Server operators are moving to EDSFF drives, but many of their hosts, test benches and cables still have U.2 receptacles. They need a small adapter board that lets one EDSFF drive work in a U.2 host at full speed. It is screwed into an existing drive carrier. The carrier guides the drive and bears its weight. The drive is changed by hand, and the adapter with a screwdriver. The host supplies 12 V and moving air at up to 55 °C.

Positions are seen from above with the host ahead, from the carrier's right-hand screw:

- Screws: two upright M3, 63 mm apart, on one crosswise line. Their seat height can be set to suit.
- Host: SFF-8639 receptacle, centre 25.125 mm left, mating plane 16.9 mm ahead. The plug's power contacts lie at its right end and face down.
- Drive: SFF-TA-1002 size 1C card edge, 1.57 ± 0.13 mm thick, centre 22.75 mm left. Contact 1 is at the right and row A faces down. The drive's stop can be moved fore and aft.
- Carrier walls: 6 mm right and 78 mm left.

| Need | Target or limit |
|---|---|
| Volume | 5,000 a year |
| Cost to make | 20 US dollars at most |
| Link | PCIe 5.0, four lanes, 32 GT/s; pairs 85 ohm ± 10% |
| Drive power | 40 W at 12 V, where the host feeds all three 12 V contacts |
| Auxiliary supply to the drive | 3.3 V (2.97 to 3.465 V), 25 mA, made from 12 V |
| Adapter's own heat | 0.5 W at most |
| Drive's card opening to host mating plane | 27 mm at most |
| Overall height | 12 mm at most |
| Mass | 10 g at most |
| Push to mate either connector | 60 N at most, by hand |

# The design

**What the adapter has to carry**

Three things cross it: four fast lanes, up to 40 W, and the push of a hand. 40 W at 12 V is 3.3 A. Over the host's three 12 V contacts that is 1.1 A each, against a rating of 1.5 A.

The push is up to 60 N at either end. The drive's card and the host plug's tongue are at different heights, so the push also bends whatever joins them. The carrier bears the drive's weight.

**One flat board, 24 mm deep**

I compare three layouts.

- *Two small boards joined by a cable.* The drive socket and its tails take 10.6 mm of depth, and the host plug takes 6.8 mm. At the 27 mm limit, 9.6 mm is left between them. The cable adds two joints to every lane, and two boards have only two screws to hold them.
- *An upright board with a straight connector on each face.* The socket lies wholly within the plug's width, so both sets of tails compete for the same 12 mm of height. The carrier's screws are upright too, so this board needs a bracket.
- *A flat board with right-angle connectors at opposite edges.* It bolts straight to the carrier.

The flat board wins. The screw line is 16.9 mm behind the mating plane, so the board must reach past it anyway. I make it 76 x 24 x 1.0 mm, with 2 mm corner radii. Between the socket's rear tails and the plug's is a 6.8 mm band where the lanes can cross. The two mounting holes are 3.2 mm, for M3.

**Why the connectors sit on opposite faces**

With both connectors on one face, assembly would need only one soldering pass. But the host wants the power blades at the right and facing down, and the drive wants contact 1 at the right with row A down. Turning either connector over swaps both its ends and its faces. With the chosen right-angle types, the plug therefore hangs under the board and the socket stands on top.

The plug's face stands 0.2 mm ahead of the board's edge, so the host's receptacle lands on the plug and not on the laminate. The socket's mouth is flush with the near edge, so nothing stands in the drive's way.

**Lanes in plain copper**

The two connectors count their lanes in opposite directions, so the pairs must cross. From tail to tail, each lane spans less than 25 mm in a straight line. A retimer would clean up the signal, but it uses watts where 0.5 W is allowed, and takes a large share of the 20 dollars. Plain copper it is.

Each pair starts on the top face, drops once through a pair of vias and ends on the underside. The via is used over its full length, so it leaves no stub. Six copper layers put a ground plane next to each signal layer. The laminate is a low-loss FR4 grade with black mask and immersion gold.

**The 3.3 V rail**

A linear regulator loses (12 − 3.3) V x 0.025 A = 0.22 W. A switching converter would save most of that, but it adds an inductor and switching noise beside the lanes. The heat limit allows the linear part, and the cost limit favours it.

It sits at the right-hand end, near the plug's power blades, with ceramic capacitors at its input and output. A resettable fuse feeds it. Eight small resistors handle the slow signals, and a ninth, of zero ohm, links the 3.3 V rail to the drive.

**Connectors from the catalogue**

Both connectors follow published standards. At 5,000 a year, even an assumed 20,000-dollar mould would add 4 dollars to each adapter in the first year, so I buy them.

The socket is a right-angle 1C type with 56 contacts at 0.6 mm pitch. Its slot is 1.8 mm high for a card of up to 1.70 mm. The sprung contacts stand about 1.1 mm apart, so they also grip the thinnest card, 1.44 mm. Friction alone holds the card in the socket.

The plug is a right-angle SFF-8639 type with 68 contacts. Grounds, pre-charge, detect and power-disable have 4 mm blades and the rest 3.5 mm, so the long ones touch first.

**Board thickness and the push of a hand**

The connectors settle the thickness. The socket's solder legs are 1.8 mm long, so 0.8 mm stands out under a 1.0 mm board, enough for a 0.6 mm fillet. A 1.57 mm board would leave only 0.23 mm. It would also bury the plug's anchors, which end level with the top of a 1.0 mm board.

The card's middle is 3.05 mm above the board and the tongue's middle 2.0 mm below it, so the two pushes are 6.05 mm apart. 60 N x 6.05 mm is 363 N·mm. If only a strip as wide as the socket resists it, 22.2 mm less two 1.2 mm peg holes, the stress is 363 / (19.8 x 1.0² / 6) = 110 MPa. Glass-epoxy laminate takes about 300 MPa or more in bending. A 0.5 mm steel plate under the whole board would add 7 g and break the mass limit, so there is none.

At the plug, two soldered 1.4 mm brass anchors see 60 / (2 x 1.54 mm²) = 19 MPa in shear. The socket's two legs are only 0.25 x 0.9 mm. Alone they would see 133 MPa, so I count on the 56 soldered tails to share the push, which a 60 N trial must prove.

**Holes that locate and holes that fill**

The moulded pegs place the tails on their lands, so their holes are close: 1.2 mm for the socket's 1.1 mm pegs, and 1.6 mm for the plug's 1.45 mm pegs. The soldered holes are looser so that solder can run in: 1.7 mm round for the anchors, and 0.6 x 1.3 mm slots for the legs. A round hole with similar clearance at the leg's corners would need about twice the solder.

The board is etched, pressed, drilled, plated and routed in a panel. Both connectors reach the board's edges, so the panel needs rails to carry it through the line.

**Order of assembly**

1. Print paste on the underside, place the plug and reflow.
2. Turn the panel onto a pallet that bears the plug from below. Print the top, place the regulator, chips and socket, and reflow.
3. Fill the anchor holes from above and the leg slots from below, with an iron and wire solder.
4. X-ray the hidden tails and cut the boards from the panel.
5. Check for shorts, measure the 3.3 V rail and run a drive at full speed.

**Check against the brief**

- *Volume, 5,000 a year:* met by design. The only custom piece is the board, which needs no mould. Four joints on each adapter are soldered by hand.
- *Cost:* not costed; the board, connectors and assembly must be quoted before release. Catalogue connectors, plain copper lanes and the linear regulator serve it.
- *Link and impedance:* to be tested. The lanes' copper isn't in the model yet; its widths and gaps must first be worked out for 85 ohm.
- *40 W:* met at the plug's contacts, with 1.1 A each of 1.5 A. The heating of the copper and of the socket's contacts is to be tested.
- *3.3 V at 25 mA:* to be tested under load.
- *Own heat:* about 0.25 W estimated for the board itself, to be tested in air at 55 °C. The contacts add to that: beside the regulator's 0.22 W the limit leaves 0.28 W, or about 25 milliohm at 3.3 A for the whole path out and back.
- *Card opening to mating plane:* met, 24.2 mm of at most 27.
- *Height:* met, 4 + 1.0 + 5.7 = 10.7 mm of at most 12.
- *Mass:* met by estimate, about 7 g of at most 10, of which the bare board is 1.8 cm³ x 1.9 g/cm³ = 3.4 g.
- *Mating push:* to be tested on both connectors.
- *Carrier and interfaces:* met. The holes are 63 mm apart, and the board ends 5 mm right and 71 mm left of the datum screw, inside the walls at 6 and 78 mm. The plug's centre is 25.125 mm left of that screw and its face 16.9 mm ahead; the socket's centre is 22.75 mm left.

These weak spots stay open until the buyer confirms that the carrier and hosts allow for them:

- A host that uses one 12 V contact only for pre-charge leaves two for the load, which bear 36 W at most. Its slot power limit holds the drive to 25 W.
- There is no latch, and both screws are on one line, so the carrier must hold the drive and keep it level.
- Neither a 76 mm wide drive nor this board fits a 2.5-inch bay. Such a host needs an open carrier or a cable.
- The drive's management cannot be read with 12 V off, unless an optional link is fitted.

design.py (build123d, millimetres) builds the pieces and their assembly, and ends with product, the parts list, where each made piece names the folder of its shop programs. Its other words: bodies: what moves as one, the first standing still; joins: how the copies of a body hold; order: each copy with the way it comes from, and how far; stands: false if it is held, hung or bolted down; mounted: what a wall, door or bench holds; part_of: the larger machine; in_place: wound, tied or threaded where it sits; yearly: how many are made in a year; spec: the ratings, loads, sizes and flows of such a product; tools: tool points with their payload.

FILE: design.py
"""EDSFF to U.2 adapter: a six-layer board with a bought drive socket on top and a bought host plug underneath."""
from build123d import *


# An E3.L drive takes 40 W from a host that feeds all three 12 V contacts: 1.1 A each, of the 1.5 that they bear.
# A bay that only pre-charges through P13 holds the drive to 25 W by its PCIe slot power limit: 1.05 A on the other two.
VOLTS, DRIVE_WATTS, AUX_VOLTS, AUX_MA = 12, 40, 3.3, 25

# Board; its origin is the middle of the underside
BOARD_L, BOARD_W, BOARD_T, BOARD_R = 76, 24, 1.0, 2
MOUNT_D, MOUNT_X, MOUNT_Y, MOUNT_SPAN = 3.2, 1.5, -4.7, 63  # M3 clearance
MOUNTS = [(MOUNT_X + side * MOUNT_SPAN / 2, MOUNT_Y) for side in (-1, 1)]
FIDUCIAL_X, FIDUCIAL_Y = 35.5, 9.7
CHIP_PITCH, COLUMN_X, COLUMN_Y = 1.4, 25.2, -10.5  # nine resistors, a resettable fuse and a capacitor
OPTION_X, OPTION_Y = 28, -9.3  # the first of three empty sites
INPUT_CAP_AT, OUTPUT_CAP_AT, REGULATOR_AT = (27.9, 3.4), (27.9, -0.8), (33.4, 3.4)

# Drive socket, SFF-TA-1002 size 1C, right-angle; its origin is under the middle of the mouth
SOCKET_X, SOCKET_Y = 10.25, -BOARD_W / 2
SOCKET_L, SOCKET_W, SOCKET_H = 22.2, 10.2, 5.7
SLOT_L, SLOT_H, SLOT_Z, SLOT_LEAD = 18.8, 1.8, 3.05, 0.5  # for a card 1.57 thick
SLOT_DEPTH = 6
CONTACTS, CONTACT_PITCH, CONTACT_W, CONTACT_T = 28, 0.6, 0.25, 0.15
CONTACT_X = {n + 1: ((CONTACTS - 1) / 2 - n) * CONTACT_PITCH for n in range(CONTACTS)}
BEAM = [(1.6, 1.1), (2.2, 0.6), (5.6, 1.5)]  # tip, crest and root: depth, and height off the card's middle
SOCKET_ROW_Y = {"A": 5.7, "B": 10.1}  # solder tails of the lower and the upper row
TAIL_L = 1
PASSAGE_W, PASSAGE_Y, WINDOW_Z = 0.32, 1.5, 1.8
CARRIER_L, CARRIER_T, STOP_T = 17.4, 1.1, 0.8
CORE_HOLE, CORE_HOLE_X = 0.5, 8.9
RELIEF_L, RELIEF_H = 17, 0.5
MARK_D, MARK_SPAN, MARK_Y, MARK_DEPTH = 1.2, 5.4, 8.5, 0.05  # ejector marks
END_T, END_H, END_X, END_Y, END_TAB = 0.25, 2.2, 10.2, 3, 2
LEG_W, LEG_L, FILLET_H, FILLET_TAPER = 0.9, 1.8, 0.6, 35  # the legs stand out under the board, in a cone of solder
LEG_SLOT, LEG_PAD = (0.6, 1.3), (1.3, 2)  # a plated slot and its land, across and along
SOCKET_PEG_D, SOCKET_PEG_HOLE, SOCKET_PEG_Y, PEG_LEAD = 1.1, 1.2, 5.4, 0.2

# Host plug, SFF-8639 (U.2), right-angle; its origin is over the middle of the tongue's root
BAY_W, BAY_OFFSET = 69.85, 4.8  # SFF-8223: the plug's place on a 2.5-inch drive that is flush with the right end
PLUG_PROUD = 0.2  # the host's receptacle lands on the plug's face, ahead of the board's edge
PLUG_X, PLUG_Y = (BOARD_L - BAY_W) / 2 + BAY_OFFSET, BOARD_W / 2 + PLUG_PROUD
PLUG_L, GUIDE_W, GUIDE_L, LIP_L = 42.73, 2.5, 4.9, 4.1
PLUG_H, PLUG_W, PLUG_WALL, PLUG_FLOOR, FOOT_W, FOOT_L = 4, 4.2, 1.5, 0.8, 3.1, 6.8
CHANNEL_L, CHANNEL_H, POCKET_W, POCKET_DEPTH, LIP_LEAD = 41.13, 2.4, 2.5, 2.5, 0.5  # for the host's guide posts
TONGUE_L, TONGUE_W, TONGUE_T, PLUG_LEAD = 33.43, 4.4, 1.23, 0.3
KEY_X, KEY_L, KEY_T = -5.08, 4.65, 2.4
WIDE_PITCH, FINE_PITCH, FIRST_PIN_X = 1.27, 0.8, 15.875
WIDE_BLADE, FINE_BLADE, BLADE_T, LEAD_W, LONG_BLADE, SHORT_BLADE = 0.84, 0.5, 0.2, 0.35, 4, 3.5
PLUG_ROW_Y, NECK_H = {"upper": -2.9, "lower": -6.3, "key": -6.3}, 0.6  # solder tails
ANCHOR_X, ANCHOR_Y, PLUG_PEG_Y, PLUG_PEG_D, PLUG_PEG_HOLE = 19.8, -5.2, -2, 1.45, 1.6
ANCHOR_D, ANCHOR_HOLE, ANCHOR_HEAD, ANCHOR_GRIP = 1.4, 1.7, 2, 2.5
DOME_D, DOME_H = 2.7, 0.6

TONGUE_TOP = (TONGUE_T - PLUG_H) / 2
BLADE_Z = {"upper": TONGUE_TOP - BLADE_T / 2, "lower": TONGUE_TOP - TONGUE_T + BLADE_T / 2, "key": TONGUE_TOP - KEY_T + BLADE_T / 2}
UPPER_PINS = [f"E{n}" for n in range(7, 17)] + [f"S{n}" for n in range(8, 29)] + [f"E{n}" for n in range(17, 26)]
PLUG_PINS = {  # name: row, x
    **{pin: ("upper", (n - (len(UPPER_PINS) - 1) / 2) * FINE_PITCH) for n, pin in enumerate(UPPER_PINS)},
    **{f"S{n + 1}": ("lower", n * WIDE_PITCH - FIRST_PIN_X) for n in range(7)},
    **{f"P{15 - n}": ("lower", FIRST_PIN_X - n * WIDE_PITCH) for n in range(15)},
    **{f"E{n + 1}": ("key", KEY_X + (n - 2.5) * FINE_PITCH) for n in range(6)},
}
PLUG_GROUNDS = "S1 S4 S7 S8 S11 S14 S16 S19 S22 S25 S28 E9 E12 E15 E19 E22 P5 P6 P12".split()
FIRST_MATE = PLUG_GROUNDS + "P3 P4 P7 P10 P13".split()  # long blades: grounds, pre-charge and detect

# The connectors' holes in the board
LEGS = [(SOCKET_X + side * END_X, SOCKET_Y + END_Y) for side in (-1, 1)]
SOCKET_PEGS = [(SOCKET_X + side * END_X, SOCKET_Y + SOCKET_PEG_Y) for side in (-1, 1)]
ANCHORS = [(PLUG_X + side * ANCHOR_X, PLUG_Y + ANCHOR_Y) for side in (-1, 1)]
PLUG_PEGS = [(PLUG_X + side * ANCHOR_X, PLUG_Y + PLUG_PEG_Y) for side in (-1, 1)]

ON_FLOOR = (Align.CENTER, Align.CENTER, Align.MIN)
HANGING = (Align.CENTER, Align.CENTER, Align.MAX)
FROM_FRONT = (Align.CENTER, Align.MIN, Align.CENTER)


def make_board():
    with BuildPart() as board:
        with BuildSketch():
            RectangleRounded(BOARD_L, BOARD_W, BOARD_R)
            with Locations(LEGS):
                SlotOverall(*LEG_SLOT[::-1], rotation=90, mode=Mode.SUBTRACT)
        extrude(amount=BOARD_T)
        for places, d in ((MOUNTS, MOUNT_D), (SOCKET_PEGS, SOCKET_PEG_HOLE), (ANCHORS, ANCHOR_HOLE), (PLUG_PEGS, PLUG_PEG_HOLE)):
            with Locations(places):
                Hole(d / 2)
    return board.part


def strip(plane, points, width, thickness):
    """A metal strip bent along points of a plane, and centred on it."""
    with BuildPart() as metal:
        with BuildSketch(plane):
            with BuildLine():
                FilletPolyline(points, radius=thickness)
                offset(amount=thickness / 2, kind=Kind.INTERSECTION)
            make_face()
        extrude(amount=width / 2, both=True)
    return metal.part


def make_contacts(row):
    """One row: each contact is a spring beam that stands 0.25 into the card's room, a leg and a solder tail."""
    side = 1 if row == "B" else -1
    beam = [(y, SLOT_Z + side * z) for y, z in BEAM]
    heel, toe = SOCKET_ROW_Y[row] - side * TAIL_L / 2, SOCKET_ROW_Y[row] + side * TAIL_L / 2
    contact = strip(Plane.YZ, [*beam, (heel, beam[-1][1]), (heel, CONTACT_T / 2), (toe, CONTACT_T / 2)], CONTACT_W, CONTACT_T)
    with BuildPart() as contacts:
        with GridLocations(CONTACT_PITCH, 0, CONTACTS, 1):
            add(contact)
    return contacts.part


def make_carrier(row):
    # The bar that is moulded round a row, from the beams' roots to the tails
    root, back = BEAM[-1][0], SOCKET_ROW_Y[row] + (0 if row == "B" else TAIL_L)
    top = SLOT_Z + (SLOT_H / 2 + CARRIER_T if row == "B" else -SLOT_H / 2)
    contacts = make_contacts(row)
    with BuildPart() as carrier:
        with BuildSketch(Plane.YZ):
            with Locations((back, top)):
                Rectangle(back - root, CARRIER_T, align=Align.MAX)
                Rectangle(CARRIER_T, top - RELIEF_H, align=Align.MAX)
        extrude(amount=CARRIER_L / 2, both=True)
        add(contacts, mode=Mode.SUBTRACT)
    return carrier.part


def make_end_piece(side):
    """Lines one end of the slot, folds round the mouth, and ends in a tab with a solder leg."""
    liner, tab, front, back = side * (SLOT_L + END_T) / 2, side * END_X, END_T / 2, END_Y + END_TAB / 2
    fold = strip(Plane.XY.offset(SLOT_Z), [(liner, back), (liner, front), (tab, front), (tab, END_Y)], END_H, END_T)
    with BuildPart() as piece:
        add(fold)
        with Locations((tab, END_Y)):
            Box(END_T, END_TAB, SOCKET_H, align=ON_FLOOR)
            Box(END_T, LEG_W, LEG_L, align=HANGING)
    return piece.part


def make_socket_housing():
    end_pieces = [make_end_piece(side) for side in (-1, 1)]
    root = BEAM[-1][0]
    with BuildPart() as housing:
        Box(SOCKET_L, SOCKET_W, SOCKET_H, align=(Align.CENTER, Align.MIN, Align.MIN))
        # Card slot with its lead-in
        with BuildSketch(Plane.YZ):
            with Locations((0, SLOT_Z)):
                Rectangle(SLOT_DEPTH, SLOT_H, align=(Align.MIN, Align.CENTER))
                Trapezoid(SLOT_H + 2 * SLOT_LEAD, SLOT_LEAD, 45, rotation=-90, align=(Align.CENTER, Align.MIN))
        extrude(amount=SLOT_L / 2, both=True, mode=Mode.SUBTRACT)
        # Seats for the end pieces' folds
        with Locations((0, 0, SLOT_Z)):
            Box(2 * END_X + END_T, 2 * END_T, END_H, align=FROM_FRONT, mode=Mode.SUBTRACT)
        # A passage for each pair of beams, with two windows in the front face
        with BuildSketch(Plane.XZ.offset(-PASSAGE_Y)):
            with Locations((0, SLOT_Z)), GridLocations(CONTACT_PITCH, 0, CONTACTS, 1):
                Rectangle(PASSAGE_W, 2 * WINDOW_Z + PASSAGE_W)
        extrude(amount=PASSAGE_Y - root, mode=Mode.SUBTRACT)
        with BuildSketch(Plane.XZ):
            with Locations((0, SLOT_Z)):
                with GridLocations(CONTACT_PITCH, 2 * WINDOW_Z, CONTACTS, 2):
                    Rectangle(PASSAGE_W, PASSAGE_W)
                with GridLocations(2 * CORE_HOLE_X, 2 * WINDOW_Z, 2, 2):
                    Rectangle(CORE_HOLE, CORE_HOLE)
        extrude(amount=-PASSAGE_Y, mode=Mode.SUBTRACT)
        # Room for the carriers, above and below the bar that stops the card
        with BuildSketch(Plane.YZ):
            with Locations((root, 0)):
                Rectangle(SOCKET_W, SLOT_Z + SLOT_H / 2 + CARRIER_T, align=Align.MIN)
            with Locations((SLOT_DEPTH, SLOT_Z)):
                Rectangle(STOP_T, SLOT_H, align=(Align.MIN, Align.CENTER), mode=Mode.SUBTRACT)
        extrude(amount=CARRIER_L / 2, both=True, mode=Mode.SUBTRACT)
        # Room for the tails, and a step under each end
        with BuildSketch(Plane.XZ):
            Rectangle(RELIEF_L, 2 * RELIEF_H)
            with GridLocations(SOCKET_L, 0, 2, 1):
                Rectangle(2 * RELIEF_H, 2 * RELIEF_H)
        extrude(amount=-SOCKET_W, mode=Mode.SUBTRACT)
        with Locations((0, MARK_Y, SOCKET_H)), GridLocations(MARK_SPAN, 0, 2, 1):
            Hole(MARK_D / 2, MARK_DEPTH)
        with Locations((0, SOCKET_PEG_Y)), GridLocations(2 * END_X, 0, 2, 1):
            Cylinder(SOCKET_PEG_D / 2, BOARD_T, align=HANGING)
        chamfer(housing.faces().sort_by(Axis.Z)[:2].edges(), PEG_LEAD)
        add(end_pieces, mode=Mode.SUBTRACT)
    return housing.part


def make_blade(row, length):
    """A flat contact in a face of the tongue, its lead and its solder tail."""
    z, heel, toe = BLADE_Z[row], PLUG_ROW_Y[row] + TAIL_L / 2, PLUG_ROW_Y[row] - TAIL_L / 2
    lead = [strip(Plane.YZ, [(length / 2, z), (heel, z), (heel, -BLADE_T / 2), (toe, -BLADE_T / 2)], LEAD_W, BLADE_T)]
    if row == "lower":  # the row that carries the power keeps its full width up to the tail
        lead.append(strip(Plane.YZ, [(length / 2, z), (heel, z), (heel, -NECK_H)], WIDE_BLADE, BLADE_T))
    with BuildPart() as blade:
        add(lead)
        with Locations((0, 0, z)):
            Box(WIDE_BLADE if row == "lower" else FINE_BLADE, length, BLADE_T, align=FROM_FRONT)
    return blade.part


def make_blades():
    """All 68, in three rows and two lengths."""
    kinds = {(row, long): make_blade(row, LONG_BLADE if long else SHORT_BLADE) for row in BLADE_Z for long in (True, False)}
    with BuildPart() as blades:
        add([Pos(x, 0) * kinds[row, pin in FIRST_MATE] for pin, (row, x) in PLUG_PINS.items()])
    return blades.part


def make_anchor():
    with BuildPart() as anchor:
        with Locations((0, 0, -ANCHOR_GRIP)):
            Cylinder(ANCHOR_D / 2, ANCHOR_GRIP + BOARD_T, align=ON_FLOOR)
            Cylinder(ANCHOR_HEAD / 2, ANCHOR_GRIP / 5, align=ON_FLOOR)
    return anchor.part


def make_plug_housing():
    metal = [make_blades()] + [Pos(side * ANCHOR_X, ANCHOR_Y) * make_anchor() for side in (-1, 1)]
    with BuildPart() as tongue:
        with Locations((0, 0, -PLUG_H / 2)):
            Box(TONGUE_L, TONGUE_W, TONGUE_T, align=FROM_FRONT)
        with Locations((KEY_X, 0, TONGUE_TOP - KEY_T / 2)):
            Box(KEY_L, TONGUE_W, KEY_T, align=FROM_FRONT)
        chamfer(tongue.faces().sort_by(Axis.Y)[-1].edges(), PLUG_LEAD)
    with BuildPart() as housing:
        # Bar, with a foot behind and a guide before each end
        with BuildSketch():
            Rectangle(PLUG_L, PLUG_W, align=(Align.CENTER, Align.MAX))
            with GridLocations(PLUG_L - FOOT_W, 0, 2, 1):
                Rectangle(FOOT_W, FOOT_L, align=(Align.CENTER, Align.MAX))
            with GridLocations(PLUG_L - GUIDE_W, 0, 2, 1):
                Rectangle(GUIDE_W, GUIDE_L, align=(Align.CENTER, Align.MIN))
        extrude(amount=-PLUG_H)
        # Channels for the host's guide posts; their lips end short of the outer walls
        with Locations((0, 0, -PLUG_H / 2)):
            Box(CHANNEL_L, GUIDE_L, CHANNEL_H, align=FROM_FRONT, mode=Mode.SUBTRACT)
        with Locations((0, LIP_L, -PLUG_H / 2)):
            Box(CHANNEL_L, GUIDE_L, PLUG_H, align=FROM_FRONT, mode=Mode.SUBTRACT)
        mouth = housing.edges().filter_by(Axis.X).filter_by_position(Axis.Y, LIP_L - 0.1, LIP_L + 0.1)
        chamfer(mouth.filter_by_position(Axis.Z, 0.1 - PLUG_H, -0.1), LIP_LEAD)
        # The channels run on behind the mating face, for posts that stand ahead of the host's contacts
        with Locations((0, -POCKET_DEPTH, -PLUG_H / 2)), GridLocations(CHANNEL_L - POCKET_W, 0, 2, 1):
            Box(POCKET_W, POCKET_DEPTH, CHANNEL_H, align=FROM_FRONT, mode=Mode.SUBTRACT)
        # The bar is hollow behind its front wall, where the leads turn to the board
        with Locations((0, -PLUG_WALL)):
            Box(PLUG_L - 2 * FOOT_W, PLUG_W, PLUG_H - PLUG_FLOOR, align=(Align.CENTER, Align.MAX, Align.MAX), mode=Mode.SUBTRACT)
        with Locations((0, PLUG_PEG_Y)), GridLocations(2 * ANCHOR_X, 0, 2, 1):
            Cylinder(PLUG_PEG_D / 2, BOARD_T, align=ON_FLOOR)
        chamfer(housing.faces().sort_by(Axis.Z)[-2:].edges(), PLUG_LEAD)
        add(tongue.part)
        add(metal, mode=Mode.SUBTRACT)
    return housing.part


def make_solder():
    """Fills the plated hole round an anchor and stands as a dome on its pad."""
    with BuildPart() as solder:
        with BuildSketch(Plane.XZ):
            with BuildLine():
                Polyline((0, DOME_H), (0, 0), (ANCHOR_D / 2, 0), (ANCHOR_D / 2, -BOARD_T), (ANCHOR_HOLE / 2, -BOARD_T),
                         (ANCHOR_HOLE / 2, 0), (DOME_D / 2, 0))
                TangentArc((0, DOME_H), (DOME_D / 2, 0), tangent=(1, 0))
            make_face()
        revolve(axis=Axis.Z)
    return solder.part


def make_leg_solder():
    """Fills the plated slot round a leg of the socket and climbs the leg's end from the land underneath."""
    with BuildPart() as solder:
        with BuildSketch():
            SlotOverall(*LEG_PAD[::-1], rotation=90)
        extrude(amount=-FILLET_H, taper=FILLET_TAPER)
        with BuildSketch():
            SlotOverall(*LEG_SLOT[::-1], rotation=90)
        extrude(amount=BOARD_T)
        with Locations((0, 0, BOARD_T)):
            Box(END_T, LEG_W, LEG_L, align=HANGING, mode=Mode.SUBTRACT)
    return solder.part


if __name__ == "__main__":
    board_at = Location((0, 0, PLUG_H))
    socket_at = board_at * Location((SOCKET_X, SOCKET_Y, BOARD_T))
    plug_at = board_at * Location((PLUG_X, PLUG_Y))
    anchor, solder, leg_solder = make_anchor(), make_solder(), make_leg_solder()
    assembly = Compound(children=[
        board_at * make_board(),  # Board-1
        socket_at * make_socket_housing(),  # Socket housing-1
        socket_at * make_carrier("A"),  # Lower carrier-1
        socket_at * make_carrier("B"),  # Upper carrier-1
        socket_at * make_contacts("A"),  # Lower contacts-1
        socket_at * make_contacts("B"),  # Upper contacts-1
        socket_at * make_end_piece(-1),  # Left end piece-1
        socket_at * make_end_piece(1),  # Right end piece-1
        plug_at * make_plug_housing(),  # Plug housing-1
        plug_at * make_blades(),  # Plug blades-1
        *[board_at * Pos(x, y) * anchor for x, y in ANCHORS],  # Plug anchor
        *[board_at * Pos(x, y, BOARD_T) * solder for x, y in ANCHORS],  # Anchor solder
        *[board_at * Pos(x, y) * leg_solder for x, y in LEGS],  # Leg solder
    ])

SOCKET = "SFF-TA-1002 1C right-angle card-edge socket, 56 contacts, 32 GT/s"
PLUG = "SFF-8639 U.2 right-angle plug, 68 contacts, 32 GT/s"
SOCKET_METAL = ["Lower contacts-1", "Upper contacts-1", "Left end piece-1", "Right end piece-1"]
JOINTS = {"Anchor solder-1": "Plug anchor-1", "Anchor solder-2": "Plug anchor-2",
          "Leg solder-1": "Left end piece-1", "Leg solder-2": "Right end piece-1"}

product = {
    "name": "EDSFF to U.2 adapter board",
    "yearly": 5000,
    "pieces": {
        # A low-loss laminate with bare edges and immersion gold on its pads and rings
        "Board": {"folder": "board", "material": "FR4", "finish": "black mask"},
        "Socket housing": {"bought": SOCKET, "material": "LCP", "finish": "#3a3d44 plastic", "grams": 1.1},
        # The carriers latch into the housing; the latches are left out
        "Lower carrier": {"bought": SOCKET, "material": "LCP", "finish": "black plastic", "grams": 0.1},
        "Upper carrier": {"bought": SOCKET, "material": "LCP", "finish": "black plastic", "grams": 0.2},
        # Each row is 28 separate contacts, gold at the tips and tin at the tails
        "Lower contacts": {"bought": SOCKET, "material": "phosphor bronze", "finish": "gold"},
        "Upper contacts": {"bought": SOCKET, "material": "phosphor bronze", "finish": "gold"},
        "Left end piece": {"bought": SOCKET, "material": "brass C260", "finish": "nickel"},
        "Right end piece": {"bought": SOCKET, "material": "brass C260", "finish": "nickel"},
        "Plug housing": {"bought": PLUG, "material": "LCP", "finish": "black plastic", "grams": 1.1},
        # 68 separate blades, gold on the tongue and tin at the tails
        "Plug blades": {"bought": PLUG, "material": "brass C260", "finish": "gold"},
        "Plug anchor": {"bought": PLUG, "material": "brass C260", "finish": "tin"},
        # Tin with silver and copper; the solder at the tails is not drawn
        "Anchor solder": {"bought": "lead-free solder SAC305", "material": "tin", "finish": "tin", "grams": 0.02},
        "Leg solder": {"bought": "lead-free solder SAC305", "material": "tin", "finish": "tin", "grams": 0.01},
    },
    "bodies": {"board": ["Board-1"]},
    "joins": [[copy, "Board-1", "solder"] for copy in [*SOCKET_METAL, "Plug blades-1", *JOINTS]]
             + [[leg, joint, "solder"] for joint, leg in JOINTS.items()],
    "order": [
        {"put": ["Board-1"]},  # with its regulator and chips, which are reflowed together with the socket
        # The plug is reflowed first; a pallet bears it from below during the socket's pass
        {"put": ["Plug housing-1", "Plug blades-1", "Plug anchor-1", "Plug anchor-2"], "from": [0, 0, -1], "travel": 10},
        {"put": ["Socket housing-1", "Lower carrier-1", "Upper carrier-1", *SOCKET_METAL], "from": [0, 0, 1], "travel": 10},
        # Wire solder, melted in with an iron until each hole is full: the anchors from above, the legs from below
        {"put": list(JOINTS), "in_place": "poured"},
    ],
    "stands": False,
    "mounted": ["Board-1"],  # by the carrier's two M3 screws; the carrier also bears the drive
    "part_of": "server drive carrier",
    "spec": {
        "volts": VOLTS,
        "watts": DRIVE_WATTS,  # passed on to the drive; the board itself loses about 0.25
        "grams": 7,
        "mates": [["Socket housing-1", "SFF-TA-1002 1C"], ["Plug housing-1", "SFF-8639"], ["Board-1", f"holes {MOUNT_SPAN}"]],
        # It pulls off the host by hand; the tool is a screwdriver, to lift it from its carrier
        "swap": {"pull": [0, -1, 0], "grip": "Board-1", "tools": True},
    },
}
